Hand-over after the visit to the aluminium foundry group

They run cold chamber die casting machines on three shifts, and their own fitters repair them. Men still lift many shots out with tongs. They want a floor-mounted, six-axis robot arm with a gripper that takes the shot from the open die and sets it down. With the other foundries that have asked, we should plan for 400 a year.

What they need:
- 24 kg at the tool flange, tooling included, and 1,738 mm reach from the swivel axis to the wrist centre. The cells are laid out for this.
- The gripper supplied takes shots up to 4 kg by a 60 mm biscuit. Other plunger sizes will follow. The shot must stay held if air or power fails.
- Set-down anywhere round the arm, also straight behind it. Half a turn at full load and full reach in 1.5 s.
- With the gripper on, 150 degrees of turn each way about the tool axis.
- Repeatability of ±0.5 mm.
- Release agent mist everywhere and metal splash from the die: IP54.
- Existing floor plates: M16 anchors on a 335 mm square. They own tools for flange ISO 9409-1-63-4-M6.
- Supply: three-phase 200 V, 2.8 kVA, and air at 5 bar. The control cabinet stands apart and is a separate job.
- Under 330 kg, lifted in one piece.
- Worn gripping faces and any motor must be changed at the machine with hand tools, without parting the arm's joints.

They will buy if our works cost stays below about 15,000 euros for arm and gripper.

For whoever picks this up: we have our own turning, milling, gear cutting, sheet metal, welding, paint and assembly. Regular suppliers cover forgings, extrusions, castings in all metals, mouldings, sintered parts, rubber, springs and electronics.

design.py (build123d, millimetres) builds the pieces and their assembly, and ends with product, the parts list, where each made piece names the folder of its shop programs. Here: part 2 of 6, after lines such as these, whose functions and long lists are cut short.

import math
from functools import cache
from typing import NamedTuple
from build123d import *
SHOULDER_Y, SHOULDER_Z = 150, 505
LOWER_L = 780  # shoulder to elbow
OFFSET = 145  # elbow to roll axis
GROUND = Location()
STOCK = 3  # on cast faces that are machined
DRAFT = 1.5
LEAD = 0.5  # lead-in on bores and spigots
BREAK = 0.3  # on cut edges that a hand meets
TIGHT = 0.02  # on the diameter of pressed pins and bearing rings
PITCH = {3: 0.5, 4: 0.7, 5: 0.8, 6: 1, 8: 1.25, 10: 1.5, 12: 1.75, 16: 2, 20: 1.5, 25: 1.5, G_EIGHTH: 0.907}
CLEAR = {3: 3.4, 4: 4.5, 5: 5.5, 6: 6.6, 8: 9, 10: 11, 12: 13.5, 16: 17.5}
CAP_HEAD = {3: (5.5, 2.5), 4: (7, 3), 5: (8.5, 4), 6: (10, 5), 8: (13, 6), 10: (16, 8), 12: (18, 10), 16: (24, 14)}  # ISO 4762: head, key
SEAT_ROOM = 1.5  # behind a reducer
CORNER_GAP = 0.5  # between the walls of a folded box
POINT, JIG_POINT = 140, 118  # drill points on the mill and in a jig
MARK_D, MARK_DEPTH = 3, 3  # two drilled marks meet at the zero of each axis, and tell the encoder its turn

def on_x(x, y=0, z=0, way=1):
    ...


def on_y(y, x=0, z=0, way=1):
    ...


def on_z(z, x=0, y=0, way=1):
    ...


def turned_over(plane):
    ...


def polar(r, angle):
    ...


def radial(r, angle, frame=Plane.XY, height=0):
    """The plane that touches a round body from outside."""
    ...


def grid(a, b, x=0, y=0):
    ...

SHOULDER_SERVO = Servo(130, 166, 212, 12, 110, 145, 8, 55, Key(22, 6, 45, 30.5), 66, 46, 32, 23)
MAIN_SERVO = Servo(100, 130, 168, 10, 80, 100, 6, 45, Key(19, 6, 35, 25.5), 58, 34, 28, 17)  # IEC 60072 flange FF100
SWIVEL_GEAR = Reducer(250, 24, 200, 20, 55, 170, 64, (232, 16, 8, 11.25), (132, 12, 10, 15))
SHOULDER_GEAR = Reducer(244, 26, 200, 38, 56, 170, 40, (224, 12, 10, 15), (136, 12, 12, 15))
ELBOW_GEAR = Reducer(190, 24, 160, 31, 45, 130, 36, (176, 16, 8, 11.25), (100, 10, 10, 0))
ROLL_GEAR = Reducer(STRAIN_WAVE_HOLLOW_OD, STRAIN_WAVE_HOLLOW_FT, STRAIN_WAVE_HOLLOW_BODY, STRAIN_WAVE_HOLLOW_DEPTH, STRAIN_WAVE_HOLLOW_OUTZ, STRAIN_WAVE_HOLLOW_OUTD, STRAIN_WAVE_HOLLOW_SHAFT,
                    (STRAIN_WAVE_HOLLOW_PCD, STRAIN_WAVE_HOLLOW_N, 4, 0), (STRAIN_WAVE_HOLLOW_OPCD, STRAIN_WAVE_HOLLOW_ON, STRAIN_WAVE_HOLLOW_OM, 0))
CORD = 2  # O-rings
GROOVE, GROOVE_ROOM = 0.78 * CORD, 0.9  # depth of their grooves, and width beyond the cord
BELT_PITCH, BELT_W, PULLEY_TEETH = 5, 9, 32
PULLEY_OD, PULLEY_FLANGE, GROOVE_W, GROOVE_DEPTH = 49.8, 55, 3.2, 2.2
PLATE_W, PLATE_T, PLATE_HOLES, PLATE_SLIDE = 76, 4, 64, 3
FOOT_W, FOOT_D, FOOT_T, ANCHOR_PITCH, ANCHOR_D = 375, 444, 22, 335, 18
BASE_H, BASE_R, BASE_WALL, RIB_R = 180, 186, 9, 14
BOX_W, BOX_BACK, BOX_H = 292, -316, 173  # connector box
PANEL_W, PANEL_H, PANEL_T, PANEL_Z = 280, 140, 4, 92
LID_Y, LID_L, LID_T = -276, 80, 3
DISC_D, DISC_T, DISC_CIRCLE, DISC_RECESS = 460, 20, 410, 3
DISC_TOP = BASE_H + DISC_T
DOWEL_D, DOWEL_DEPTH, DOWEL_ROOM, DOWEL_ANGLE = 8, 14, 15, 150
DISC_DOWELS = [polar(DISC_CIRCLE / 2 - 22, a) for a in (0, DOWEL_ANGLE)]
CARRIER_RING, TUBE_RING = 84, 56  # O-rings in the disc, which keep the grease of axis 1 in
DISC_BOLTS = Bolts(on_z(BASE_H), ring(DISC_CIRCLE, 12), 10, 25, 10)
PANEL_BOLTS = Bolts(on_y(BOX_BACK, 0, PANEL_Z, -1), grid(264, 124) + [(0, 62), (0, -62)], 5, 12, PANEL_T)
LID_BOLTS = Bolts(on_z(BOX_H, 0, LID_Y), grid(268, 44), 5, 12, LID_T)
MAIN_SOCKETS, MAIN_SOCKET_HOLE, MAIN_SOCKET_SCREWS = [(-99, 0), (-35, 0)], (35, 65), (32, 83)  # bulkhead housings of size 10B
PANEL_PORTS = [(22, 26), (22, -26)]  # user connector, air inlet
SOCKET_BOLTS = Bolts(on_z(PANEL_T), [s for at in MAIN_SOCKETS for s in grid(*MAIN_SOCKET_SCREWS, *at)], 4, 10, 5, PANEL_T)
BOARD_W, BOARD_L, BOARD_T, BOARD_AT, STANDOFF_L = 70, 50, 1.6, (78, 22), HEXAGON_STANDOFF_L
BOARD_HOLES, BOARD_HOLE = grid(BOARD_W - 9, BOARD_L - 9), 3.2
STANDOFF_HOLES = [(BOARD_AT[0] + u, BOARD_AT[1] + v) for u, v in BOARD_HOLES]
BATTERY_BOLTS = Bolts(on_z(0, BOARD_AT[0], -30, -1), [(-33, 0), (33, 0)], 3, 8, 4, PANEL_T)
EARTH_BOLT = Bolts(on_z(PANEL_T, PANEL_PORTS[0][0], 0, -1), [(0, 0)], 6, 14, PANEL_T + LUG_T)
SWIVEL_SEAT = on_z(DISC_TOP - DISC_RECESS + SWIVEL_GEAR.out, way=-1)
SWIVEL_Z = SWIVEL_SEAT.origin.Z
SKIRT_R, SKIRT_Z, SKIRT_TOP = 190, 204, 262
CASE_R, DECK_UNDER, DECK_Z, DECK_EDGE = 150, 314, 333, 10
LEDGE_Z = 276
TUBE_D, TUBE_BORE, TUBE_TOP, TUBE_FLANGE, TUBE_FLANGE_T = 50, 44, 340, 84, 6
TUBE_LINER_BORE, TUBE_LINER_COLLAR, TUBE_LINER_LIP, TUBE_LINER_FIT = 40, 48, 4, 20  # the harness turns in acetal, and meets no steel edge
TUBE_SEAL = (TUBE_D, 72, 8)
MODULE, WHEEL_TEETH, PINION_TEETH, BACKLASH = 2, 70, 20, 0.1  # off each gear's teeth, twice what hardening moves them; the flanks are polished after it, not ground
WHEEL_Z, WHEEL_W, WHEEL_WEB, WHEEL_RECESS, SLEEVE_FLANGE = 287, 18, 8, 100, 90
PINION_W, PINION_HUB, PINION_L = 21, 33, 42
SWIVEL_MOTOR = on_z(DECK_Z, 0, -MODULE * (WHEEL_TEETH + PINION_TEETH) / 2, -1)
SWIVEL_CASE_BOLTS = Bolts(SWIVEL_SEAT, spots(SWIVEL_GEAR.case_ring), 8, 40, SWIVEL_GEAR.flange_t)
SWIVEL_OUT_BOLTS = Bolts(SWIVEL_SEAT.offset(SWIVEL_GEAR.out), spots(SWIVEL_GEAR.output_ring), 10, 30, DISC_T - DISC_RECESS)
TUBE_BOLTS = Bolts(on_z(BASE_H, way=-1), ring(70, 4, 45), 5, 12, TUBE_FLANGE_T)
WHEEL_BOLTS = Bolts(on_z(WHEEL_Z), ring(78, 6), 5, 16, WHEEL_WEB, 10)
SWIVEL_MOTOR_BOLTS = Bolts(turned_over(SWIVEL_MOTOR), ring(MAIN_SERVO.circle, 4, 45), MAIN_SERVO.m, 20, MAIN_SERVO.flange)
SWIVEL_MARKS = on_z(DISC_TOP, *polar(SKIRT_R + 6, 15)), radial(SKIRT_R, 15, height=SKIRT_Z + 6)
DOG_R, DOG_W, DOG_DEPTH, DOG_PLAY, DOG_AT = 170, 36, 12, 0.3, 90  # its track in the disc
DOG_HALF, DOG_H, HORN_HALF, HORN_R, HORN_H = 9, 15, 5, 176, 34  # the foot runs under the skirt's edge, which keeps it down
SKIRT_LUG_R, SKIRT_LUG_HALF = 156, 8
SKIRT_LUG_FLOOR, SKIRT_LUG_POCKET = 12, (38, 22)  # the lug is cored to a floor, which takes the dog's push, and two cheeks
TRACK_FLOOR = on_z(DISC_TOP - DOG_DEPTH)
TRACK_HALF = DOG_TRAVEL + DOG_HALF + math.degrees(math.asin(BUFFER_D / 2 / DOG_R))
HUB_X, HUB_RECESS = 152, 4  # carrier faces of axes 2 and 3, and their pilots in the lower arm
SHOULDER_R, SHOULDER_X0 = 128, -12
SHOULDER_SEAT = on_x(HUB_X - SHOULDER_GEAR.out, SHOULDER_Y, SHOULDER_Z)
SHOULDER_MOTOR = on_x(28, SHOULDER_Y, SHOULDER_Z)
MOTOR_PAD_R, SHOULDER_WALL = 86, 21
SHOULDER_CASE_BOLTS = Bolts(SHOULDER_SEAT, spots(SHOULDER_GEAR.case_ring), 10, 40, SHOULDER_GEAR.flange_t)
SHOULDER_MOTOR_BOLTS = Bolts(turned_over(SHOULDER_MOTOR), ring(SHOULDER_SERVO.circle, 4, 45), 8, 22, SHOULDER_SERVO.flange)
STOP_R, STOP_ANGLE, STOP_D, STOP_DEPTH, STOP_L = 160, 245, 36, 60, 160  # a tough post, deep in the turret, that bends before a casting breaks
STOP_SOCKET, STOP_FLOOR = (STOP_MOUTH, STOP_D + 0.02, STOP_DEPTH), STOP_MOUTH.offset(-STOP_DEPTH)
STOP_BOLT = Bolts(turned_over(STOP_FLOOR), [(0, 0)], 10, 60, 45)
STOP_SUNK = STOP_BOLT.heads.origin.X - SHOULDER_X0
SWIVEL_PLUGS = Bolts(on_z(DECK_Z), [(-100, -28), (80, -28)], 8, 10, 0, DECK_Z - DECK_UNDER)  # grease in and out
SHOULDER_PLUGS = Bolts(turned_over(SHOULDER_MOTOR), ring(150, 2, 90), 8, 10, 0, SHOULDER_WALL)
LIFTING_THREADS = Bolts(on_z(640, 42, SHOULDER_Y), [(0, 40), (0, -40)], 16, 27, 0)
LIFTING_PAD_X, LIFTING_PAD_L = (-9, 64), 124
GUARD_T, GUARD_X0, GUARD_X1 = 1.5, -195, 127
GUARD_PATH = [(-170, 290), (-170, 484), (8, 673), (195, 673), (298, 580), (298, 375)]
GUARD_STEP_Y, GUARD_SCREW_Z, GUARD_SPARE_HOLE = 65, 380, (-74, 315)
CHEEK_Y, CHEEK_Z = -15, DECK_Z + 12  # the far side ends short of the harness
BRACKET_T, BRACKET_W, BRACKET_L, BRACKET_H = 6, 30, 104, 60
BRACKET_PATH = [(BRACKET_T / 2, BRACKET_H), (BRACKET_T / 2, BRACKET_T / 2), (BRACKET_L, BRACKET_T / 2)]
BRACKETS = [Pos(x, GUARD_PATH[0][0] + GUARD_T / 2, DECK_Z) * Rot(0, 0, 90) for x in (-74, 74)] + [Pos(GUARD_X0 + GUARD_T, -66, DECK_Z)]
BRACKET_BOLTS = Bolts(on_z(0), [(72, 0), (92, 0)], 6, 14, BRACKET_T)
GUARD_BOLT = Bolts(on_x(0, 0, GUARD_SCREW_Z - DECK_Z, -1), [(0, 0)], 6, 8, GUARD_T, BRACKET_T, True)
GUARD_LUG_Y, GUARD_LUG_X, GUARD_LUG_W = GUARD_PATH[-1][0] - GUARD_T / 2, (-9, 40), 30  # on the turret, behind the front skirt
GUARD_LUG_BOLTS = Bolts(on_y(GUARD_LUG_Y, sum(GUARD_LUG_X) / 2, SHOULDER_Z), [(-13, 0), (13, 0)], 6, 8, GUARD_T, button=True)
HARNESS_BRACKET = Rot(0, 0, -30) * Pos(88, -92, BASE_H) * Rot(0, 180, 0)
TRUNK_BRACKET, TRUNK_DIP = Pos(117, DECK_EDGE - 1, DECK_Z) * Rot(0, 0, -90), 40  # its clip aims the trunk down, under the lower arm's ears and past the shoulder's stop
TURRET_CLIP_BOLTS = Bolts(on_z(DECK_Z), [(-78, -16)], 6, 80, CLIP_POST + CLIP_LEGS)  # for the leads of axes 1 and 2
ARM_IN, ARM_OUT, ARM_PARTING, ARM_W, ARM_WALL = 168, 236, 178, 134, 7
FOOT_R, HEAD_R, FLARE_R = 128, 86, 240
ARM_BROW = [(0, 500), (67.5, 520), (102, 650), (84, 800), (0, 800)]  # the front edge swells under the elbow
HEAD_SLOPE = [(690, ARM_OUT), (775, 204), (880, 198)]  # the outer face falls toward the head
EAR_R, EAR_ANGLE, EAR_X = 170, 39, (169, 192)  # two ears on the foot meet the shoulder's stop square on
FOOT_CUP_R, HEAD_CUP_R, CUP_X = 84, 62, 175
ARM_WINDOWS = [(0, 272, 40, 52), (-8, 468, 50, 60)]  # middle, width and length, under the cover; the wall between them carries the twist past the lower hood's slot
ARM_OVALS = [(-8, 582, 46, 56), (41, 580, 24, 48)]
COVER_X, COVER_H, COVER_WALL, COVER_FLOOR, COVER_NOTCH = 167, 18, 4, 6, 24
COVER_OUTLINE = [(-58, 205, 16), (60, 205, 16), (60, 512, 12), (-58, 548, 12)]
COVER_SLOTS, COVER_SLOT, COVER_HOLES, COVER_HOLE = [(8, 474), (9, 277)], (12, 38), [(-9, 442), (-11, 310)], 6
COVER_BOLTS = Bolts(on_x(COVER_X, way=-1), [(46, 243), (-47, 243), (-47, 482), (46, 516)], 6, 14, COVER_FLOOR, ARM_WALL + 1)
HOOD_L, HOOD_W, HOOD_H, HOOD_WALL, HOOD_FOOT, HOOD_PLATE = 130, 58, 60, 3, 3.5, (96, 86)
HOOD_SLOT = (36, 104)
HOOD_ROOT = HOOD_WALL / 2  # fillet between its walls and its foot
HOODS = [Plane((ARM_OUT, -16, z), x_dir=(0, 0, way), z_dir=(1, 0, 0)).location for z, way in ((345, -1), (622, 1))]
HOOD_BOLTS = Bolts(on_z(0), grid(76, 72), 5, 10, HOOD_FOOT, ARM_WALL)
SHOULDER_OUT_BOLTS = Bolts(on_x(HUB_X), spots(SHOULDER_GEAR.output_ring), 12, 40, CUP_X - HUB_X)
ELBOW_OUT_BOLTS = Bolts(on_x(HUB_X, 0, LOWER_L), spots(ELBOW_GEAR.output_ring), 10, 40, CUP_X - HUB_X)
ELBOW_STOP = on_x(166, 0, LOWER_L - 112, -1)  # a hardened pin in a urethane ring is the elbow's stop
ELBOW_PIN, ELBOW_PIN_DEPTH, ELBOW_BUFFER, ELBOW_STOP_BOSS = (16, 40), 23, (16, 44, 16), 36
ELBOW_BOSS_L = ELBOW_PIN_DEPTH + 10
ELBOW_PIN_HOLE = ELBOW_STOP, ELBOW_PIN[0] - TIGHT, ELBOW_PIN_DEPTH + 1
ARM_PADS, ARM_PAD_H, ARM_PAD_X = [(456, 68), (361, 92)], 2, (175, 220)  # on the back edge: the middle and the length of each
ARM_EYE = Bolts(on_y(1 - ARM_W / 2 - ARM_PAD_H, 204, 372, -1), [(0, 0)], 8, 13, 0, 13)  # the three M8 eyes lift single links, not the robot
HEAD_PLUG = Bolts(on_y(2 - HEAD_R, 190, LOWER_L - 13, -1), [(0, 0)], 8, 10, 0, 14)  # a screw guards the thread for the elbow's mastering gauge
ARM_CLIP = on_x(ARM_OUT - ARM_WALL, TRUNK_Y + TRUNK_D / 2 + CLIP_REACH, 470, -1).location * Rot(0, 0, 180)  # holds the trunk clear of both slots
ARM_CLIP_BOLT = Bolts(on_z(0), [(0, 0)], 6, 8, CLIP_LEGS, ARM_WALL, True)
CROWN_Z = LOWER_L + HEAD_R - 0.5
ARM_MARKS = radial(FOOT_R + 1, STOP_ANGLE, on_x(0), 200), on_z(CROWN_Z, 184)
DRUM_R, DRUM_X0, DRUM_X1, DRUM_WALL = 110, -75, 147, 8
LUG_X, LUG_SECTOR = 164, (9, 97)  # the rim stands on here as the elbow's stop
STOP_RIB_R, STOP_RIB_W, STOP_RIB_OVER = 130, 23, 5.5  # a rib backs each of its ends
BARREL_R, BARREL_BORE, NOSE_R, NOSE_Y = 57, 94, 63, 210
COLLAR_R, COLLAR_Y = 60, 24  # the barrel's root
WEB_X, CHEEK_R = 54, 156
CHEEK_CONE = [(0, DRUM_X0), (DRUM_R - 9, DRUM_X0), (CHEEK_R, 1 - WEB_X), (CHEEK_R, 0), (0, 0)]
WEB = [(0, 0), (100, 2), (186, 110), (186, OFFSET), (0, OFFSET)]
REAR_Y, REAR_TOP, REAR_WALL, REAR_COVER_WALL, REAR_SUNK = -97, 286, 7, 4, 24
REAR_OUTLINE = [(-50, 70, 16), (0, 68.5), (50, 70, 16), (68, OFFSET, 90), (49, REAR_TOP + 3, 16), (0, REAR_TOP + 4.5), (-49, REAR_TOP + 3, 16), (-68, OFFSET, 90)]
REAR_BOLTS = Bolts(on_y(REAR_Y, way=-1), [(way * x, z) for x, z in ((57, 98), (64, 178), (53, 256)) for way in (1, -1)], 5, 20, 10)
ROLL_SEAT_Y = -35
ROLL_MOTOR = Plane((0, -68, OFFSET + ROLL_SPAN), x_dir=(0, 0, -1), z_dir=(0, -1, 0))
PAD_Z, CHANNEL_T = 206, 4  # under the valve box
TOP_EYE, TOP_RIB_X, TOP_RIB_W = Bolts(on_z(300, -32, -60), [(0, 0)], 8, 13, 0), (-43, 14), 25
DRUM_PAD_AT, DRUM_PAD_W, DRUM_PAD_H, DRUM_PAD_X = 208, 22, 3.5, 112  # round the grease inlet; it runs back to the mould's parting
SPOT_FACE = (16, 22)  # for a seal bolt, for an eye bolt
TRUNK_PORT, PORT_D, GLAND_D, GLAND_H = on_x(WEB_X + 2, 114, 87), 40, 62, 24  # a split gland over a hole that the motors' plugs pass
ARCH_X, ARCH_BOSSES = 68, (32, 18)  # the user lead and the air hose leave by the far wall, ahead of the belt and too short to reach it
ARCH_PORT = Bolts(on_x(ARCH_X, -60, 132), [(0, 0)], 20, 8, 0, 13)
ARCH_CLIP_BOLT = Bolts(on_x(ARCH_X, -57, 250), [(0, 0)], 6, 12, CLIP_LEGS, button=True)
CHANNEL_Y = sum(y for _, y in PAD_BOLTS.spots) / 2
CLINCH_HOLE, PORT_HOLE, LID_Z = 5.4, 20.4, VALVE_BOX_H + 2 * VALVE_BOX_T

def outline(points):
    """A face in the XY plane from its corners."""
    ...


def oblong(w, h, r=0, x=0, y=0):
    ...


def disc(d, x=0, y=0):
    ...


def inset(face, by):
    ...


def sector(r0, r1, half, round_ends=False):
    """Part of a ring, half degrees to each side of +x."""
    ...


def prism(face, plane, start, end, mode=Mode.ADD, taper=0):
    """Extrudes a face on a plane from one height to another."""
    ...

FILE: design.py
def drafted(face, plane, low, high, edge=0, mode=Mode.ADD, draft=DRAFT):
    """A pattern's body: widest on the plane, with draft and rounded edges toward both ends."""
    with BuildPart(mode=Mode.PRIVATE) as body:
        for end in (low, high):
            if end:
                prism(face, plane, 0, end, taper=draft)
        if edge:
            ends = body.faces().filter_by(Axis(plane.origin, plane.z_dir))
            fillet([e for f in ends if abs(plane.to_local_coords(f.center()).Z) > 1e-3 for e in f.edges()], edge)
    return add(body.part, mode=mode)


def cored(face, plane, start, end, edge=4):
    """A core's body, with the round edges that give the casting its fillets."""
    with BuildPart(mode=Mode.PRIVATE) as body:
        prism(face, plane, start, end)
        fillet([e for f in body.faces().filter_by(plane) for e in f.edges()], edge)
    return add(body.part)


def turned(profile, plane=Plane.XY, mode=Mode.ADD):
    """Revolves the corners (radius, height) about the plane's normal."""
    return revolve(Plane(plane.origin, plane.x_dir, -plane.y_dir) * outline(profile), Axis(plane.origin, plane.z_dir), mode=mode)


def sleeve(bore, d, start, end, plane=Plane.XY, mode=Mode.ADD):
    return turned([(bore / 2, start), (d / 2, start), (d / 2, end), (bore / 2, end)], plane, mode)


def seat(plane, d, depth, lead=LEAD):
    """A bore into the face, with its lead-in."""
    turned([(0, -depth), (d / 2, -depth), (d / 2, -lead), (d / 2 + lead, 0), (0, 0)], plane, Mode.SUBTRACT)


def o_ring_step(d):
    """The diameter of the step that takes an O-ring round a spigot."""
    return d + 2 * CORD + 1.2


def sealed_seat(plane, d, depth):
    """A bore with that step at its mouth."""
    sleeve(0, o_ring_step(d), -GROOVE, 0, plane, Mode.SUBTRACT)
    seat(plane.offset(-GROOVE), d, depth - GROOVE)


def faced(face, plane, height=3 * STOCK):
    """Takes the stock off a seat."""
    prism(face, plane, 0, height, Mode.SUBTRACT)


def pattern_cut(profile, places):
    with BuildPart(mode=Mode.PRIVATE) as tool:
        turned(profile)
    add([place * tool.part for place in places], mode=Mode.SUBTRACT)


def holes(plane, where, d, depth, frames=(GROUND,)):
    pattern_cut([(0, -depth), (d / 2, -depth), (d / 2, 1e-3), (0, 1e-3)], [f * plane.location * Pos(*s) for f in frames for s in where])


def pin_holes(plane, where, d, depth):
    """Blind reamed holes, with the drill's room below."""
    r = d / 2 - 0.1
    pattern_cut([(0, -depth - 1 - r / math.tan(math.radians(POINT / 2))), (r, -depth - 1), (r, -depth), (d / 2, -depth), (d / 2, 0), (0, 0)], [plane.location * Pos(*s) for s in where])


def tapped(bolts, frames=(GROUND,)):
    r, core = bolts.m / 2, (bolts.m - PITCH[bolts.m]) / 2
    floor = [(0, -bolts.thread)] if bolts.through else [(0, -bolts.drilled - core / math.tan(math.radians(POINT / 2))), (core, -bolts.drilled), (core, -bolts.thread)]
    pattern_cut([*floor, (r, -bolts.thread), (r, 0), (0, 0)], [f * bolts.face.location * Pos(*s) for f in frames for s in bolts.spots])


def cleared(bolts, frames=(GROUND,), sunk=0, counterbore=0):
    """Clearance holes in what the screws clamp, counterbored for sunk mm above their heads' seats."""
    r, wide = CLEAR[bolts.m] / 2, (counterbore or CAP_HEAD[bolts.m][0] + 1) / 2
    top = [(wide, bolts.grip), (wide, bolts.grip + sunk), (0, bolts.grip + sunk)] if sunk else [(0, bolts.grip)]
    pattern_cut([(0, 0), (r, 0), (r, bolts.grip), *top], [f * bolts.face.location * Pos(*s) for f in frames for s in bolts.spots])


def folded(path, t):
    """The section of a strip that is bent along path, its centre line, with an inner radius of one thickness."""
    points, sides = [Vector(*p) for p in path], ([], [])
    ways = [(b - a).normalized() for a, b in zip(points, points[1:])]
    for p, a, b in zip(points, [ways[0], *ways], [*ways, ways[-1]]):
        left = Vector(-a.Y - b.Y, a.X + b.X) * (t / 2 / (1 + a.dot(b)))
        for side, way in zip(sides, (1, -1)):
            q, turn = p + left * way, a.cross(b).Z * way
            side.append((q.X, q.Y) if abs(turn) < 1e-9 else (q.X, q.Y, t if turn > 0 else 2 * t))
    return outline(sides[0] + sides[1][::-1])


def tray(w, length, h, t):
    """A box folded from one blank, floor on z = 0; the long walls close the corners."""
    for plane, across, run in ((Plane.XZ, w, length), (Plane.YZ, length, w)):
        edge = across / 2 - t / 2
        prism(folded([(-edge, h), (-edge, t / 2), (edge, t / 2), (edge, h)], t), plane, 2 * t + CORNER_GAP - run / 2, run / 2 - 2 * t - CORNER_GAP)
    for way in (1, -1):
        prism(oblong(t, length, x=way * (w - t) / 2), Plane.XY, 3 * t + 1, h)
        prism(oblong(w - 2 * t - 2 * CORNER_GAP, t, y=way * (length - t) / 2), Plane.XY, 3 * t + 1, h)


def tooth_outline(teeth):
    """Involute spur teeth, the first on +x."""
    pitch_r, alpha = MODULE * teeth / 2, math.radians(20)
    base, root, tip = pitch_r * math.cos(alpha), pitch_r - 1.25 * MODULE, pitch_r + MODULE
    involute = lambda r: math.tan(a := math.acos(min(base / r, 1))) - a
    half = lambda r: math.degrees((math.pi * MODULE / 2 - BACKLASH) / (2 * pitch_r) + involute(pitch_r) - involute(r))
    low = max(base, root)
    radii, edges = [low, (low + tip) / 2, tip], []
    for k in range(teeth):
        mid = 360 * k / teeth
        edges += [Edge.make_three_point_arc(*[polar(r, mid + way * half(r)) for r in radii]) for way in (-1, 1)]
        edges.append(Edge.make_three_point_arc(*[polar(tip, mid + way * half(tip)) for way in (-1, 0, 1)]))
        edges.append(Edge.make_three_point_arc(polar(root, mid + half(low)), polar(root, mid + 180 / teeth), polar(root, mid + 360 / teeth - half(low))))
        if low > root:
            edges += [Edge.make_line(polar(root, mid + way * half(low)), polar(low, mid + way * half(low))) for way in (-1, 1)]
    return Face(Wire.combine(edges, 1e-4)[0])


BELT_GROOVE = oblong(8, GROOVE_W, GROOVE_W / 2, PULLEY_OD / 2 - GROOVE_DEPTH + 4)


def belt_grooves(start, end):
    extrude([Pos(0, 0, start) * Rot(0, 0, 360 * k / PULLEY_TEETH) * BELT_GROOVE for k in range(PULLEY_TEETH)], end - start, dir=(0, 0, 1), mode=Mode.SUBTRACT)


def key_outline(key):
    return oblong(key.length, key.w, key.w / 2)


def keyed(key, mode=Mode.ADD):
    """The key on its shaft, or its seat."""
    prism(key_outline(key), key.floor, 0, key.w, mode)


def keyway(key, start, end):
    """In a hub."""
    prism(oblong(key.way, key.w, x=key.way / 2), Plane.XY, start, end, Mode.SUBTRACT)


def o_ring_groove(bore, start):
    sleeve(bore - GROOVE_ROOM, bore + 2 * CORD + GROOVE_ROOM, start, start + GROOVE, mode=Mode.SUBTRACT)


def blind_hole(plane, d, depth):
    """With the point of the jig's drill."""
    turned([(0, -depth - d / 2 / math.tan(math.radians(JIG_POINT / 2))), (d / 2, -depth), (d / 2, 1), (0, 1)], plane, Mode.SUBTRACT)


def marked(*planes):
    for plane in planes:
        blind_hole(plane, MARK_D, MARK_DEPTH)


# ================================================================ base
LID_LAND = oblong(BOX_W + 20, 92, 0, 0, LID_Y + LID_L / 2 + 2 - 46)
ANCHORS = grid(ANCHOR_PITCH, ANCHOR_PITCH)
DOWEL_SLOT = Pos(*DISC_DOWELS[1]) * Rot(0, 0, 90 + DOWEL_ANGLE / 2) * oblong(DOWEL_D + 3, DOWEL_D + TIGHT, (DOWEL_D + TIGHT) / 2)  # points at the other dowel


def dog_track(w=DOG_W):
    return Rot(0, 0, DOG_AT) * sector(DOG_R - w / 2, DOG_R + w / 2, TRACK_HALF, True)


@cache
def base_skin():
    with BuildPart() as skin:
        with BuildSketch(mode=Mode.PRIVATE) as foot:
            RectangleRounded(FOOT_W + 2, FOOT_W + 2, 20)
            Circle(FOOT_D / 2)
            fillet([v for v in foot.vertices() if abs(math.hypot(v.X, v.Y) - FOOT_D / 2) < 0.01 and min(abs(v.X), abs(v.Y)) > 1], 20)
        drafted(foot.face(), on_z(-STOCK), 0, FOOT_T + STOCK, 4)
        with BuildSketch(mode=Mode.PRIVATE) as drum:
            Circle(BASE_R + 5)
            with PolarLocations(DISC_CIRCLE / 2 - 12, 12):
                SlotCenterToCenter(20, 2 * RIB_R + 9)
            fillet([v for v in drum.vertices() if abs(math.hypot(v.X, v.Y) - BASE_R - 5) < 0.01 and abs(v.Y) > 1], 8)
        drafted(drum.face(), on_z(-STOCK), 0, BASE_H + 2 * STOCK)
        drafted(oblong(BOX_W + 6, 230, 10, 0, BOX_BACK - 5.5 + 115), on_z(-STOCK), 0, BOX_H + 2 * STOCK, draft=1.1)
    return skin.part


@cache
def base_room():
    inner = BASE_R - BASE_WALL
    with BuildPart() as room:
        turned([(0, -40), (inner + 4, -40), (inner + 4, 0), (inner, BASE_H - 40, 20), (inner - 6, BASE_H - 22, 20), (inner - 6, BASE_H + 40), (0, BASE_H + 40)])
        cored(oblong(BOX_W - 42, 70, 12, 0, BOX_BACK + 18 + 35), Plane.XY, BASE_WALL, BOX_H - 12)
        prism(oblong(BOX_W - 58, 36, 10, 0, LID_Y), Plane.XY, BOX_H - 20, BOX_H + 40)
        prism(oblong(240, 104, 12), PANEL_BOLTS.face, -30, 40)
        prism(oblong(250, 126, 20, 0, -9), PANEL_BOLTS.face, -215, -40)
    return room.part


@cache
def make_base():
    with BuildPart() as base:
        add(base_skin())
        add(base_room(), mode=Mode.SUBTRACT)
        faced(oblong(700, 700), on_z(0, way=-1))
        faced(oblong(700, 700), on_z(BASE_H))
        faced(LID_LAND, on_z(BOX_H))
        faced(oblong(BOX_W + 20, 220), PANEL_BOLTS.face)
        holes(on_z(FOOT_T), ANCHORS, ANCHOR_D, FOOT_T)
        pin_holes(on_z(BASE_H), DISC_DOWELS, DOWEL_D - TIGHT, DOWEL_DEPTH)
        for bolts in (DISC_BOLTS, PANEL_BOLTS, LID_BOLTS):
            tapped(bolts)
    return base.part


@cache
def make_base_disc():
    with BuildPart() as plate:
        prism(disc(DISC_D), Plane.XY, BASE_H, DISC_TOP)
        chamfer(plate.edges().filter_by(GeomType.CIRCLE), LEAD)
        seat(on_z(DISC_TOP), SWIVEL_GEAR.output_d, DISC_RECESS)
        seat(on_z(BASE_H, way=-1), TUBE_D, DISC_T, 2 * LEAD)
        pin_holes(on_z(BASE_H, way=-1), DISC_DOWELS[:1], DOWEL_D + TIGHT, DOWEL_ROOM)
        prism(DOWEL_SLOT, Plane.XY, BASE_H, BASE_H + DOWEL_ROOM, Mode.SUBTRACT)
        o_ring_groove(CARRIER_RING, DISC_TOP - DISC_RECESS - GROOVE)
        o_ring_groove(TUBE_RING, BASE_H)
        cleared(DISC_BOLTS, sunk=DISC_T)
        cleared(SWIVEL_OUT_BOLTS)
        tapped(TUBE_BOLTS)
        tapped(BRACKET_BOLTS, [HARNESS_BRACKET])
        prism(dog_track(), TRACK_FLOOR, 0, DOG_DEPTH, Mode.SUBTRACT)
        marked(SWIVEL_MARKS[0])
    return plate.part


DOG_INSIDE = DOG_R - DOG_W / 2 + DOG_PLAY
DOG_FOOT, DOG_HORN = sector(DOG_INSIDE, DOG_R + DOG_W / 2 - DOG_PLAY, DOG_HALF), sector(DOG_INSIDE, HORN_R, HORN_HALF)


@cache
def make_stop_dog():
    with BuildPart() as dog:
        prism(DOG_FOOT, Plane.XY, 0, DOG_H)
        prism(DOG_HORN, Plane.XY, DOG_H, HORN_H)
    return dog.part


@cache
def make_connector_plate():
    with BuildPart() as plate:
        prism(oblong(PANEL_W, PANEL_H, 5), Plane.XY, 0, PANEL_T)
        for at in MAIN_SOCKETS:
            prism(oblong(*MAIN_SOCKET_HOLE, 3, *at), Plane.XY, 0, PANEL_T, Mode.SUBTRACT)
        top = on_z(PANEL_T)
        holes(top, PANEL_PORTS, PORT_HOLE, PANEL_T)
        holes(top, PANEL_BOLTS.spots, CLEAR[5], PANEL_T)
        holes(top, STANDOFF_HOLES, CLEAR[3], PANEL_T)
        cleared(EARTH_BOLT)
        tapped(SOCKET_BOLTS)
        tapped(BATTERY_BOLTS)
    return plate.part


@cache
def make_connector_box_lid():
    with BuildPart() as lid:
        prism(oblong(BOX_W - 2, LID_L, 6), Plane.XY, 0, LID_T)
        holes(on_z(LID_T), LID_BOLTS.spots, CLEAR[5], LID_T)
    return lid.part


@cache
def make_battery_board():
    with BuildPart() as board:
        prism(oblong(BOARD_W, BOARD_L), Plane.XY, 0, BOARD_T)
        holes(on_z(BOARD_T), BOARD_HOLES, BOARD_HOLE, BOARD_T)
    return board.part


TUBE_L = TUBE_TOP - BASE_H
TUBE_PROFILE = [(TUBE_BORE / 2 + 1, -TUBE_FLANGE_T), (TUBE_FLANGE / 2, -TUBE_FLANGE_T), (TUBE_FLANGE / 2, 0), (TUBE_D / 2 - 0.01, 0), (TUBE_D / 2 - 0.01, TUBE_L - 5), (TUBE_D / 2 - 1.8, TUBE_L), (TUBE_BORE / 2 + 1, TUBE_L), (TUBE_BORE / 2, TUBE_L - 1), (TUBE_BORE / 2, 1 - TUBE_FLANGE_T)]


@cache
def make_cable_tube():
    with BuildPart() as tube:
        turned(TUBE_PROFILE)
        holes(on_z(0), TUBE_BOLTS.spots, CLEAR[5], TUBE_FLANGE_T)
    return tube.part


def tube_liner_profile():
    """Its outside from the foot up, and its two mouths, each from its end inward."""
    bore, tight, loose, collar = TUBE_LINER_BORE / 2, TUBE_BORE / 2 + 0.04, TUBE_BORE / 2 - 0.2, TUBE_LINER_COLLAR / 2
    foot, fit, top = -TUBE_FLANGE_T - TUBE_LINER_LIP, TUBE_L - TUBE_LINER_FIT, TUBE_L + TUBE_LINER_LIP
    return ([(loose, foot), (loose, fit - 2), (tight, fit), (tight, TUBE_L), (collar, TUBE_L), (collar, top)],
            [(bore + 0.8, foot), (bore, foot + 4)], [(bore + 2.5, top), (bore + 0.8, top - 1.5), (bore, top - 4)])


@cache
def make_tube_liner():
    outside, lower, upper = tube_liner_profile()
    with BuildPart() as liner:
        turned(outside + upper + lower[::-1])
    return liner.part


# ================================================================ turret
@cache
def make_centre_gear():
    with BuildPart() as wheel:
        prism(tooth_outline(WHEEL_TEETH), Plane.XY, 0, WHEEL_W)
        seat(on_z(WHEEL_W), WHEEL_RECESS, WHEEL_W - WHEEL_WEB)
        seat(on_z(0, way=-1), SWIVEL_GEAR.hub, WHEEL_WEB)
        holes(on_z(WHEEL_WEB), WHEEL_BOLTS.spots, CLEAR[5], WHEEL_WEB)
    return wheel.part


@cache
def make_pinion():
    with BuildPart() as pinion:
        prism(tooth_outline(PINION_TEETH), Plane.XY, 0, PINION_W)
        sleeve(0, PINION_HUB, PINION_W, PINION_L)
        seat(on_z(PINION_L), MAIN_SERVO.shaft, PINION_L)
        keyway(MAIN_SERVO.key, 0, PINION_L)
    return pinion.part


SHOULDER_FACE, DECK = oblong(270, 302, 0, 0, -16), oblong(310, 170, 0, 0, DECK_EDGE - 85)
LIFTING_LAND = oblong(LIFTING_PAD_X[1] - LIFTING_PAD_X[0] + 4, LIFTING_PAD_L + 4, 0, sum(LIFTING_PAD_X) / 2 - LIFTING_THREADS.face.origin.X)
SWIVEL_LAND, TUBE_HOLE = 270, TUBE_D + 4
TUBE_SEAL_SEAT = on_z(DECK_UNDER, way=-1), TUBE_SEAL[1], TUBE_SEAL[2] + 0.5
PEDESTAL = [(44, 258), (150, 258), (262, 450), (44, 450)]
PEDESTAL_POCKET = [(122, 345, 8), (178, 345, 8), (196, 374, 5), (122, 368, 8)]


@cache
def turret_skin():
    x1 = SHOULDER_SEAT.origin.X + STOCK
    with BuildPart() as skin:
        turned([(0, SKIRT_Z - STOCK), (SKIRT_R, SKIRT_Z - STOCK), (SKIRT_R, SKIRT_TOP, 8), (CASE_R, SKIRT_TOP + 7, 6), (CASE_R, DECK_Z + 8), (0, DECK_Z + 8)])
        roof = [(-CASE_R - 5, DECK_Z + 1.5), (0, DECK_Z + 5.5), (CASE_R + 5, DECK_Z + 1.5), (CASE_R + 5, DECK_Z + 20), (-CASE_R - 5, DECK_Z + 20)]
        prism(outline(roof), Plane.XZ, -200, 200, Mode.SUBTRACT)
        with BuildSketch(mode=Mode.PRIVATE) as side:
            add(outline(PEDESTAL))
            add(disc(2 * SHOULDER_R + 4, SHOULDER_Y, SHOULDER_Z))
            fillet([v for v in side.vertices() if 400 < v.Y < 460], 40)
        drafted(side.face(), Plane.YZ, SHOULDER_X0, x1, 2.5)
        prism(outline(PEDESTAL_POCKET), Plane.YZ, x1 + 1, 10, Mode.SUBTRACT, DRAFT)
        drafted(oblong(32, GUARD_LUG_W, 4, GUARD_LUG_Y + STOCK - 16, SHOULDER_Z), Plane.YZ, *GUARD_LUG_X)
        drafted(oblong(LIFTING_PAD_L, 40, 3, SHOULDER_Y, LIFTING_THREADS.face.origin.Z + STOCK - 20), Plane.YZ, *LIFTING_PAD_X)
    return skin.part


@cache
def turret_gear_room():
    spigot = SWIVEL_GEAR.body / 2 - STOCK
    with BuildPart() as room:
        turned([(0, 160), (SKIRT_R - 9, 160), (SKIRT_R - 9, SKIRT_TOP - 8, 5), (132, SKIRT_TOP - 4, 4), (130, SWIVEL_Z - STOCK), (spigot, SWIVEL_Z - STOCK), (spigot, LEDGE_Z), (CASE_R - 11, LEDGE_Z, 6), (CASE_R - 11, DECK_UNDER, 6), (0, DECK_UNDER)])
        sleeve(0, MAIN_SERVO.spigot - 2 * STOCK, -30, 30, SWIVEL_MOTOR)
        sleeve(0, TUBE_HOLE - 2 * STOCK, DECK_UNDER - 5, DECK_Z + 30)
        lug = [polar(r, DOG_AT + 180 + way * SKIRT_LUG_HALF) for r, way in ((SKIRT_LUG_R, 1), (SKIRT_LUG_R, -1), (SKIRT_R - 3, -1), (SKIRT_R - 3, 1))]
        prism(outline([(*corner, 3) for corner in lug[:2]] + lug[2:]), Plane.XY, SKIRT_Z - STOCK, SKIRT_TOP, Mode.SUBTRACT)
        cored(oblong(*SKIRT_LUG_POCKET, 5), radial(SKIRT_R - 9, DOG_AT + 180, height=SKIRT_Z + SKIRT_LUG_FLOOR + SKIRT_LUG_POCKET[0] / 2), -36, 0)
    return room.part


@cache
def turret_shoulder_room():
    spigot, bore = SHOULDER_GEAR.body / 2 - STOCK, SHOULDER_SERVO.spigot / 2 - STOCK
    with BuildPart() as room:
        turned([(0, -80), (112, -80), (112, 1, 8), (MOTOR_PAD_R - 1, 1), (MOTOR_PAD_R - 3, -STOCK), (bore, -STOCK), (bore, SHOULDER_WALL), (spigot, SHOULDER_WALL, 5), (spigot, 115), (0, 115)], SHOULDER_MOTOR)
    return room.part


@cache
def make_turret():
    with BuildPart() as turret:
        add(turret_skin())
        add([turret_gear_room(), turret_shoulder_room()], mode=Mode.SUBTRACT)
        # axis 1: reducer seat, seal seat, motor seat
        faced(disc(2 * SKIRT_R + 10), on_z(SKIRT_Z, way=-1))
        faced(disc(SWIVEL_LAND), SWIVEL_SEAT)
        seat(SWIVEL_SEAT, SWIVEL_GEAR.body, LEDGE_Z - SWIVEL_Z + 1)
        seat(*TUBE_SEAL_SEAT)
        sleeve(0, TUBE_HOLE, DECK_UNDER, DECK_Z + 10, mode=Mode.SUBTRACT)
        faced(DECK, on_z(DECK_Z))
        seat(turned_over(SWIVEL_MOTOR), MAIN_SERVO.spigot, DECK_Z - DECK_UNDER + 1)
        # axis 2: reducer seat and motor seat
        faced(SHOULDER_FACE, SHOULDER_SEAT)
        seat(SHOULDER_SEAT, SHOULDER_GEAR.body, SHOULDER_GEAR.back + SEAT_ROOM)
        faced(disc(2 * MOTOR_PAD_R), turned_over(SHOULDER_MOTOR))
        seat(turned_over(SHOULDER_MOTOR), SHOULDER_SERVO.spigot, SHOULDER_WALL + 1)
        faced(oblong(60, GUARD_LUG_W + 10), GUARD_LUG_BOLTS.face)
        faced(LIFTING_LAND, LIFTING_THREADS.face)
        for bolts in (LIFTING_THREADS, SWIVEL_CASE_BOLTS, SWIVEL_MOTOR_BOLTS, SWIVEL_PLUGS, SHOULDER_CASE_BOLTS, SHOULDER_MOTOR_BOLTS, SHOULDER_PLUGS, GUARD_LUG_BOLTS, TURRET_CLIP_BOLTS):
            tapped(bolts)
        tapped(BRACKET_BOLTS, [*BRACKETS, TRUNK_BRACKET])
        seat(*STOP_SOCKET)
        cleared(STOP_BOLT, sunk=STOP_SUNK + 1)
        marked(SWIVEL_MARKS[1])
    return turret.part


STOP_PROFILE = [(0, STOP_L), (STOP_D / 2 - 1, STOP_L), (STOP_D / 2 - 0.01, STOP_L - 1), (STOP_D / 2 - 0.01, 1), (STOP_D / 2 - 1, 0), (0, 0)]
STOP_THREAD = STOP_BOLT._replace(face=on_z(0, way=-1))


@cache
def make_shoulder_stop():
    with BuildPart() as stop:
        turned(STOP_PROFILE)
        tapped(STOP_THREAD)
        marked(on_z(STOP_L))
    return stop.part


@cache
def make_guard_bracket():
    with BuildPart() as bracket:
        prism(folded(BRACKET_PATH, BRACKET_T), Plane.XZ, -BRACKET_W / 2, BRACKET_W / 2)
        cleared(BRACKET_BOLTS)
        tapped(GUARD_BOLT)
    return bracket.part


@cache
def make_guard_wrap():
    with BuildPart() as wrap:
        prism(folded(GUARD_PATH, GUARD_T), Plane.YZ, GUARD_X0 + GUARD_T, GUARD_X1 - GUARD_T)
        ends = wrap.faces().filter_by(Axis.Z).sort_by(SortBy.AREA)[:2]
        chamfer(ends.edges().filter_by(Axis.X) + wrap.edges().group_by(Axis.X)[-1].filter_by(lambda e: e.length > GUARD_T + 0.01), BREAK)
        cleared(GUARD_BOLT, BRACKETS[:2])
        cleared(GUARD_LUG_BOLTS)
    return wrap.part


def guard_end(front, bottom):
    """The wrap's outer outline, closed from its rear skirt to the corners given."""
    edge = inset(outline([*GUARD_PATH, (GUARD_PATH[-1][0], 0), (GUARD_PATH[0][0], 0)][1:]), -GUARD_T / 2)
    return (edge & outline([(-200, bottom), *front, (-200, 700)])).face()


GUARD_SIDE = guard_end([(GUARD_STEP_Y, GUARD_PATH[0][1]), (GUARD_STEP_Y, GUARD_PATH[-1][1]), (320, GUARD_PATH[-1][1]), (320, 700)], GUARD_PATH[0][1])
GUARD_CHEEK = guard_end([(CHEEK_Y, CHEEK_Z), (CHEEK_Y, 700)], CHEEK_Z)


@cache
def make_guard_side():
    with BuildPart() as side:
        prism(GUARD_SIDE, Plane.YZ, GUARD_X0, GUARD_X0 + GUARD_T)
        chamfer(side.faces().filter_by(Axis.X).edges(), BREAK)
        cleared(GUARD_BOLT, BRACKETS[2:])
        holes(on_x(GUARD_X0 + GUARD_T), [GUARD_SPARE_HOLE], CLEAR[GUARD_BOLT.m], GUARD_T)
    return side.part


@cache
def make_guard_cheek():
    with BuildPart() as cheek:
        prism(GUARD_CHEEK, Plane.YZ, GUARD_X1 - GUARD_T, GUARD_X1)
        chamfer(cheek.faces().filter_by(Axis.X).edges(), BREAK)
    return cheek.part


# ================================================================ lower arm
@cache
def arm_side():
    edge = (ARM_W + 1) / 2
    with BuildSketch() as side:
        Circle(FOOT_R + 1)
        with Locations((0, LOWER_L)):
            Circle(HEAD_R + 1)
        with Locations((0, LOWER_L / 2)):
            Rectangle(2 * edge, LOWER_L)
        add(outline(ARM_BROW))
        fillet([v for v in side.vertices() if abs(abs(v.X) - edge) < 0.01], FLARE_R)
        fillet([v for v in side.vertices() if v.X > 80 and 600 < v.Y < 830], 75)
    return side.face()


def head_slope(wall=0):
    """What lies outside the falling outer face."""
    (z0, x0), (z1, x1), (z2, x2) = HEAD_SLOPE
    prism(outline([(x0 - wall + 10, z0 - 10 * (z1 - z0) / (x0 - x1)), (x1 - wall, z1, 120), (x2 - wall, z2), (x0 + 10, z2)]), Plane.XZ, -150, 150, Mode.SUBTRACT)


COVER_LAND = oblong(140, 360, 0, 0, 376)
HUBS = ((0, SHOULDER_GEAR, FOOT_R, FOOT_CUP_R), (LOWER_L, ELBOW_GEAR, HEAD_R, HEAD_CUP_R))

@cache
def lower_arm_skin():
    with BuildPart() as skin:
        drafted(arm_side(), on_x(ARM_PARTING), ARM_IN - ARM_PARTING, ARM_OUT - ARM_PARTING, 7)
        head_slope()
        for way in (1, -1):
            face, back = (90 + way * angle for angle in (EAR_ANGLE, EAR_ANGLE - 18))
            drafted(outline([polar(FOOT_R - 6, face), (*polar(EAR_R, face), 3), polar(EAR_R - 6, back), polar(FOOT_R - 6, back)]), on_x(ARM_PARTING), *(x - ARM_PARTING for x in EAR_X))
        for z, gear, rim, cup in HUBS:
            boss, low = gear.output_d / 2 + 9, HUB_X - HUB_RECESS - STOCK
            turned([(0, low + HUB_RECESS), (boss - 14, low + HUB_RECESS), (boss - 13, low), (boss, low), (boss + 1, ARM_IN + 1), (0, ARM_IN + 1)], on_x(0, 0, z))
            turned([(0, ARM_PARTING), (rim - 14, ARM_PARTING, 8), (rim - 12, ARM_OUT + 1), (0, ARM_OUT + 1)], on_x(0, 0, z), Mode.SUBTRACT)
        prism(outline(COVER_OUTLINE), Plane.YZ, ARM_IN + 1, COVER_X - STOCK, taper=10)
        prism(disc(ELBOW_STOP_BOSS), ELBOW_STOP, -3, STOCK, taper=10)
        for z, length in ARM_PADS:
            drafted(oblong(10, length, 3, 4.5 - ARM_W / 2 - ARM_PAD_H, z), on_x(ARM_PARTING), *(x - ARM_PARTING for x in ARM_PAD_X))
    return skin.part


@cache
def lower_arm_room():
    with BuildPart() as room:
        with BuildSketch(mode=Mode.PRIVATE) as side:
            add(inset(arm_side(), ARM_WALL + 1.5))
            Circle(FOOT_R - 4, mode=Mode.SUBTRACT)
            with Locations((0, LOWER_L)):
                Circle(HEAD_R - 4, mode=Mode.SUBTRACT)
            add(oblong(300, LOWER_L - 128, 0, 0, LOWER_L / 2 + 14), mode=Mode.INTERSECT)
        prism(side.faces().sort_by(SortBy.AREA)[-1], Plane.YZ, ARM_IN + ARM_WALL, ARM_OUT - ARM_WALL)
        head_slope(ARM_WALL + 0.5)
        for z, length in ARM_PADS:  # the wall stays even behind the pads
            prism(oblong(ARM_PAD_X[1] - ARM_PAD_X[0] - 8, length - 8, 4), on_y(ARM_WALL + 2 - ARM_W / 2, sum(ARM_PAD_X) / 2, z, -1), 0, ARM_PAD_H + 1.5, taper=30)
        prism(disc(SPOT_FACE[1]), ARM_EYE.face, -ARM_EYE.through, 0, Mode.SUBTRACT)  # boss for the eye's thread
        prism(disc(ELBOW_STOP_BOSS), ELBOW_STOP, -ELBOW_BOSS_L, 0, Mode.SUBTRACT)
        for y, z, w, h in ARM_WINDOWS:
            prism(oblong(w, h, w / 2, y, z), Plane.YZ, ARM_IN - 35, ARM_IN + 12)
        for y, z, w, h in ARM_OVALS:
            prism(oblong(w, h, w / 2, y, z), Plane.YZ, ARM_IN - 30, ARM_IN + 12)
        for hood in HOODS:
            prism(oblong(HOOD_SLOT[1], HOOD_SLOT[0], HOOD_SLOT[0] / 2), Plane(hood), -12, 30)
    return room.part


@cache
def make_lower_arm():
    with BuildPart() as arm:
        add(lower_arm_skin())
        add(lower_arm_room(), mode=Mode.SUBTRACT)
        for z, gear, rim, cup in HUBS:
            inside = on_x(HUB_X - HUB_RECESS, 0, z, -1)
            faced(disc(gear.output_d + 30), inside)
            seat(inside, gear.output_d, HUB_RECESS)
            faced(disc(2 * cup), on_x(CUP_X, 0, z))
        faced(oblong(80, 60), on_z(CROWN_Z, ARM_PARTING))  # where the gate is cut off
        faced(COVER_LAND, COVER_BOLTS.face, STOCK + 1)
        faced(disc(ELBOW_STOP_BOSS + 2), ELBOW_STOP, STOCK + 1)
        blind_hole(*ELBOW_PIN_HOLE)
        cleared(SHOULDER_OUT_BOLTS)
        cleared(ELBOW_OUT_BOLTS)
        tapped(COVER_BOLTS)
        tapped(ARM_CLIP_BOLT, [ARM_CLIP])
        faced(disc(SPOT_FACE[1]), ARM_EYE.face, STOCK)
        tapped(ARM_EYE)
        faced(disc(SPOT_FACE[0]), HEAD_PLUG.face, STOCK + 1)
        tapped(HEAD_PLUG)
        tapped(HOOD_BOLTS, HOODS)
        marked(*ARM_MARKS)
    return arm.part


COVER_NOTCHES = [(-u, z) for u, z in COVER_BOLTS.spots]


def notch(y, z, wall=0):
    """The recess round a screw of the arm's cover, open to the side."""
    return oblong(COVER_NOTCH + 24 + 2 * wall, COVER_NOTCH + 2 * wall, COVER_NOTCH / 2 + wall, y + math.copysign(12, y), z)


COVER_PARTING = on_x(COVER_X + STOCK)


@cache
def arm_cover_skin():
    with BuildPart() as skin:
        drafted(outline(COVER_OUTLINE), COVER_PARTING, -COVER_H - STOCK, 0, 7)
    return skin.part


@cache
def arm_cover_room():
    with BuildPart() as room:
        drafted(inset(outline(COVER_OUTLINE), COVER_WALL + 0.5), COVER_PARTING, COVER_WALL - COVER_H - STOCK, 0, 3)
        for y, z in COVER_NOTCHES:
            prism(notch(y, z, COVER_WALL + 1), Plane.YZ, COVER_X - COVER_H, COVER_X + STOCK + 1, Mode.SUBTRACT, DRAFT)
    return room.part


@cache
def make_arm_cover():
    with BuildPart() as cover:
        add(arm_cover_skin())
        add(arm_cover_room(), mode=Mode.SUBTRACT)
        faced(COVER_LAND, on_x(COVER_X))
        for y, z in COVER_NOTCHES:
            prism(notch(y, z), Plane.YZ, COVER_X - COVER_H - 1, COVER_X - COVER_FLOOR, Mode.SUBTRACT)
        for y, z in COVER_SLOTS:
            prism(oblong(*COVER_SLOT, COVER_SLOT[0] / 2, y, z), Plane.YZ, COVER_X - COVER_H, COVER_X, Mode.SUBTRACT)
        holes(on_x(COVER_X), COVER_HOLES, COVER_HOLE, COVER_H + 1)
        cleared(COVER_BOLTS)
    return cover.part


@cache
def hood_body(wall=0):
    """The hood's outside, or with a wall its inside; the mouth leans back for the mould's shut-off."""
    with BuildPart() as body:
        tail, top = wall - HOOD_L / 2, HOOD_H - wall
        prism(outline([(tail, 0), (HOOD_L / 2, 0), (HOOD_L / 2 - 0.1 * top, top), (-0.3 * wall, top, 70 - wall), (tail + 1, 16 - 0.5 * wall, 18 - wall)]), Plane.XZ, -HOOD_W, HOOD_W)
        prism(outline([(wall - HOOD_W / 2, 0), (HOOD_W / 2 - wall, 0), (HOOD_W / 2 - wall - 2, HOOD_H), (wall + 2 - HOOD_W / 2, HOOD_H)]), Plane.YZ, -HOOD_L, HOOD_L, Mode.INTERSECT)
        fillet([e for e in body.edges() if abs(e.center().Y) > 10 and e.center().Z > 0.1 and e.center().X < HOOD_L / 2 - 8], 14 - wall)
    return body.part


@cache
def hood_skin():
    with BuildPart() as skin:
        prism(oblong(*HOOD_PLATE, 8), Plane.XY, 0, HOOD_FOOT, taper=DRAFT)
        add(hood_body())
        fillet([e for e in skin.edges() if 0.1 < e.center().Z < HOOD_FOOT + 0.1 and abs(e.center().X) <= HOOD_PLATE[0] / 2 and abs(e.center().Y) < HOOD_W / 2], HOOD_ROOT)
    return skin.part


@cache
def make_cable_hood():
    """Covers a slot in the arm's outer wall; the harness leaves by its open end, toward +x."""
    with BuildPart() as hood:
        add(hood_skin())
        add(hood_body(HOOD_WALL), mode=Mode.SUBTRACT)
        cleared(HOOD_BOLTS)
    return hood.part


# ================================================================ elbow housing
ELBOW_LAND, ROLL_LAND, ROLL_PILOT_L = ELBOW_GEAR.flange_d + 3, ROLL_GEAR.flange_d + 2, 18
ROLL_WAY = ROLL_SEAT_Y - ROLL_MOTOR.origin.Y + STOCK  # the roll reducer's flange passes under the motor's window
REAR_LAND, PLATE_LAND = oblong(160, 236, 0, 0, 180), oblong(PLATE_W + 3, PLATE_W + 3, 6)
TOP_LAND, PAD_LAND = oblong(100, TOP_RIB_W + 4), oblong(56, 100, 0, 0, CHANNEL_Y)


def drum_radius(x):
    return DRUM_R - abs(x) * math.tan(math.radians(1.2))


@cache
def elbow_skin():
    end = LUG_X + STOCK
    with BuildPart() as skin:
        turned([(0, DRUM_X0), (drum_radius(DRUM_X0), DRUM_X0, 6), (DRUM_R, 0), (drum_radius(end), end), (0, end)], Plane.YZ)
        turned([(0, -40), (COLLAR_R, -40), (COLLAR_R, COLLAR_Y, 3), (BARREL_R, COLLAR_Y + 4, 3), (BARREL_R, 162, 10), (NOSE_R, 170, 5), (NOSE_R, NOSE_Y + STOCK), (0, NOSE_Y + STOCK + 1.5)], on_y(0, 0, OFFSET))
        drafted(outline([(0, 0), (*WEB[1], 10), (*WEB[2], 10), (*WEB[3], 10), WEB[4]]), Plane.YZ, -WEB_X, WEB_X, 0)
        with BuildPart(mode=Mode.PRIVATE) as cheek:  # the drum's face runs out into the web
            turned(CHEEK_CONE, Plane.YZ)
            drafted(outline([(30, 0), (WEB[1][0] - 1, WEB[1][1] + 1), (WEB[2][0] - 1, WEB[2][1] + 1), (30, OFFSET)]), Plane.YZ, DRUM_X0 - 1, 0, mode=Mode.INTERSECT)
        add(cheek.part)
        with BuildPart(mode=Mode.PRIVATE) as rear:
            prism(outline(REAR_OUTLINE), Plane.XZ, 15, -REAR_Y + 10)
            for x, z in REAR_BOLTS.spots:
                prism(oblong(20, 17, 8.5, x - math.copysign(2, x), z), Plane.XZ, 80, -REAR_Y + 10)
            drafted(outline([(REAR_Y - 5, 50), (-22, 50), (-22, 200, 12), (-46, 222, 12), (-46, REAR_TOP + 1), (REAR_Y - 5, REAR_TOP + 1)]), Plane.YZ, -80, 80, mode=Mode.INTERSECT)
        add(rear.part)
        drafted(oblong(96, 30, 5, CHANNEL_Y, PAD_Z + STOCK - 15), Plane.YZ, -24, 24)
        for angle, way in zip(LUG_SECTOR, (1, -1)):
            prism(Rot(0, 0, angle) * oblong(32, STOP_RIB_W, 6, STOP_RIB_R - 16, way * (STOP_RIB_W / 2 - STOP_RIB_OVER)), Plane.YZ, 0, end, taper=1)
        prism(disc(GLAND_D + 12), TRUNK_PORT, -3, STOCK, taper=10)
        drafted(oblong(TOP_RIB_W, 26, 3, TOP_EYE.face.origin.Y, TOP_EYE.face.origin.Z + STOCK - 13), Plane.YZ, *TOP_RIB_X)
        prism(Rot(0, 0, DRUM_PAD_AT) * oblong(12, DRUM_PAD_W, 3, DRUM_R + DRUM_PAD_H - 6), Plane.YZ, 0, DRUM_PAD_X, taper=1)
        for bolts, d in zip((ARCH_PORT, ARCH_CLIP_BOLT), ARCH_BOSSES):
            prism(disc(d + 1), bolts.face, -18, STOCK, taper=3)
    return skin.part
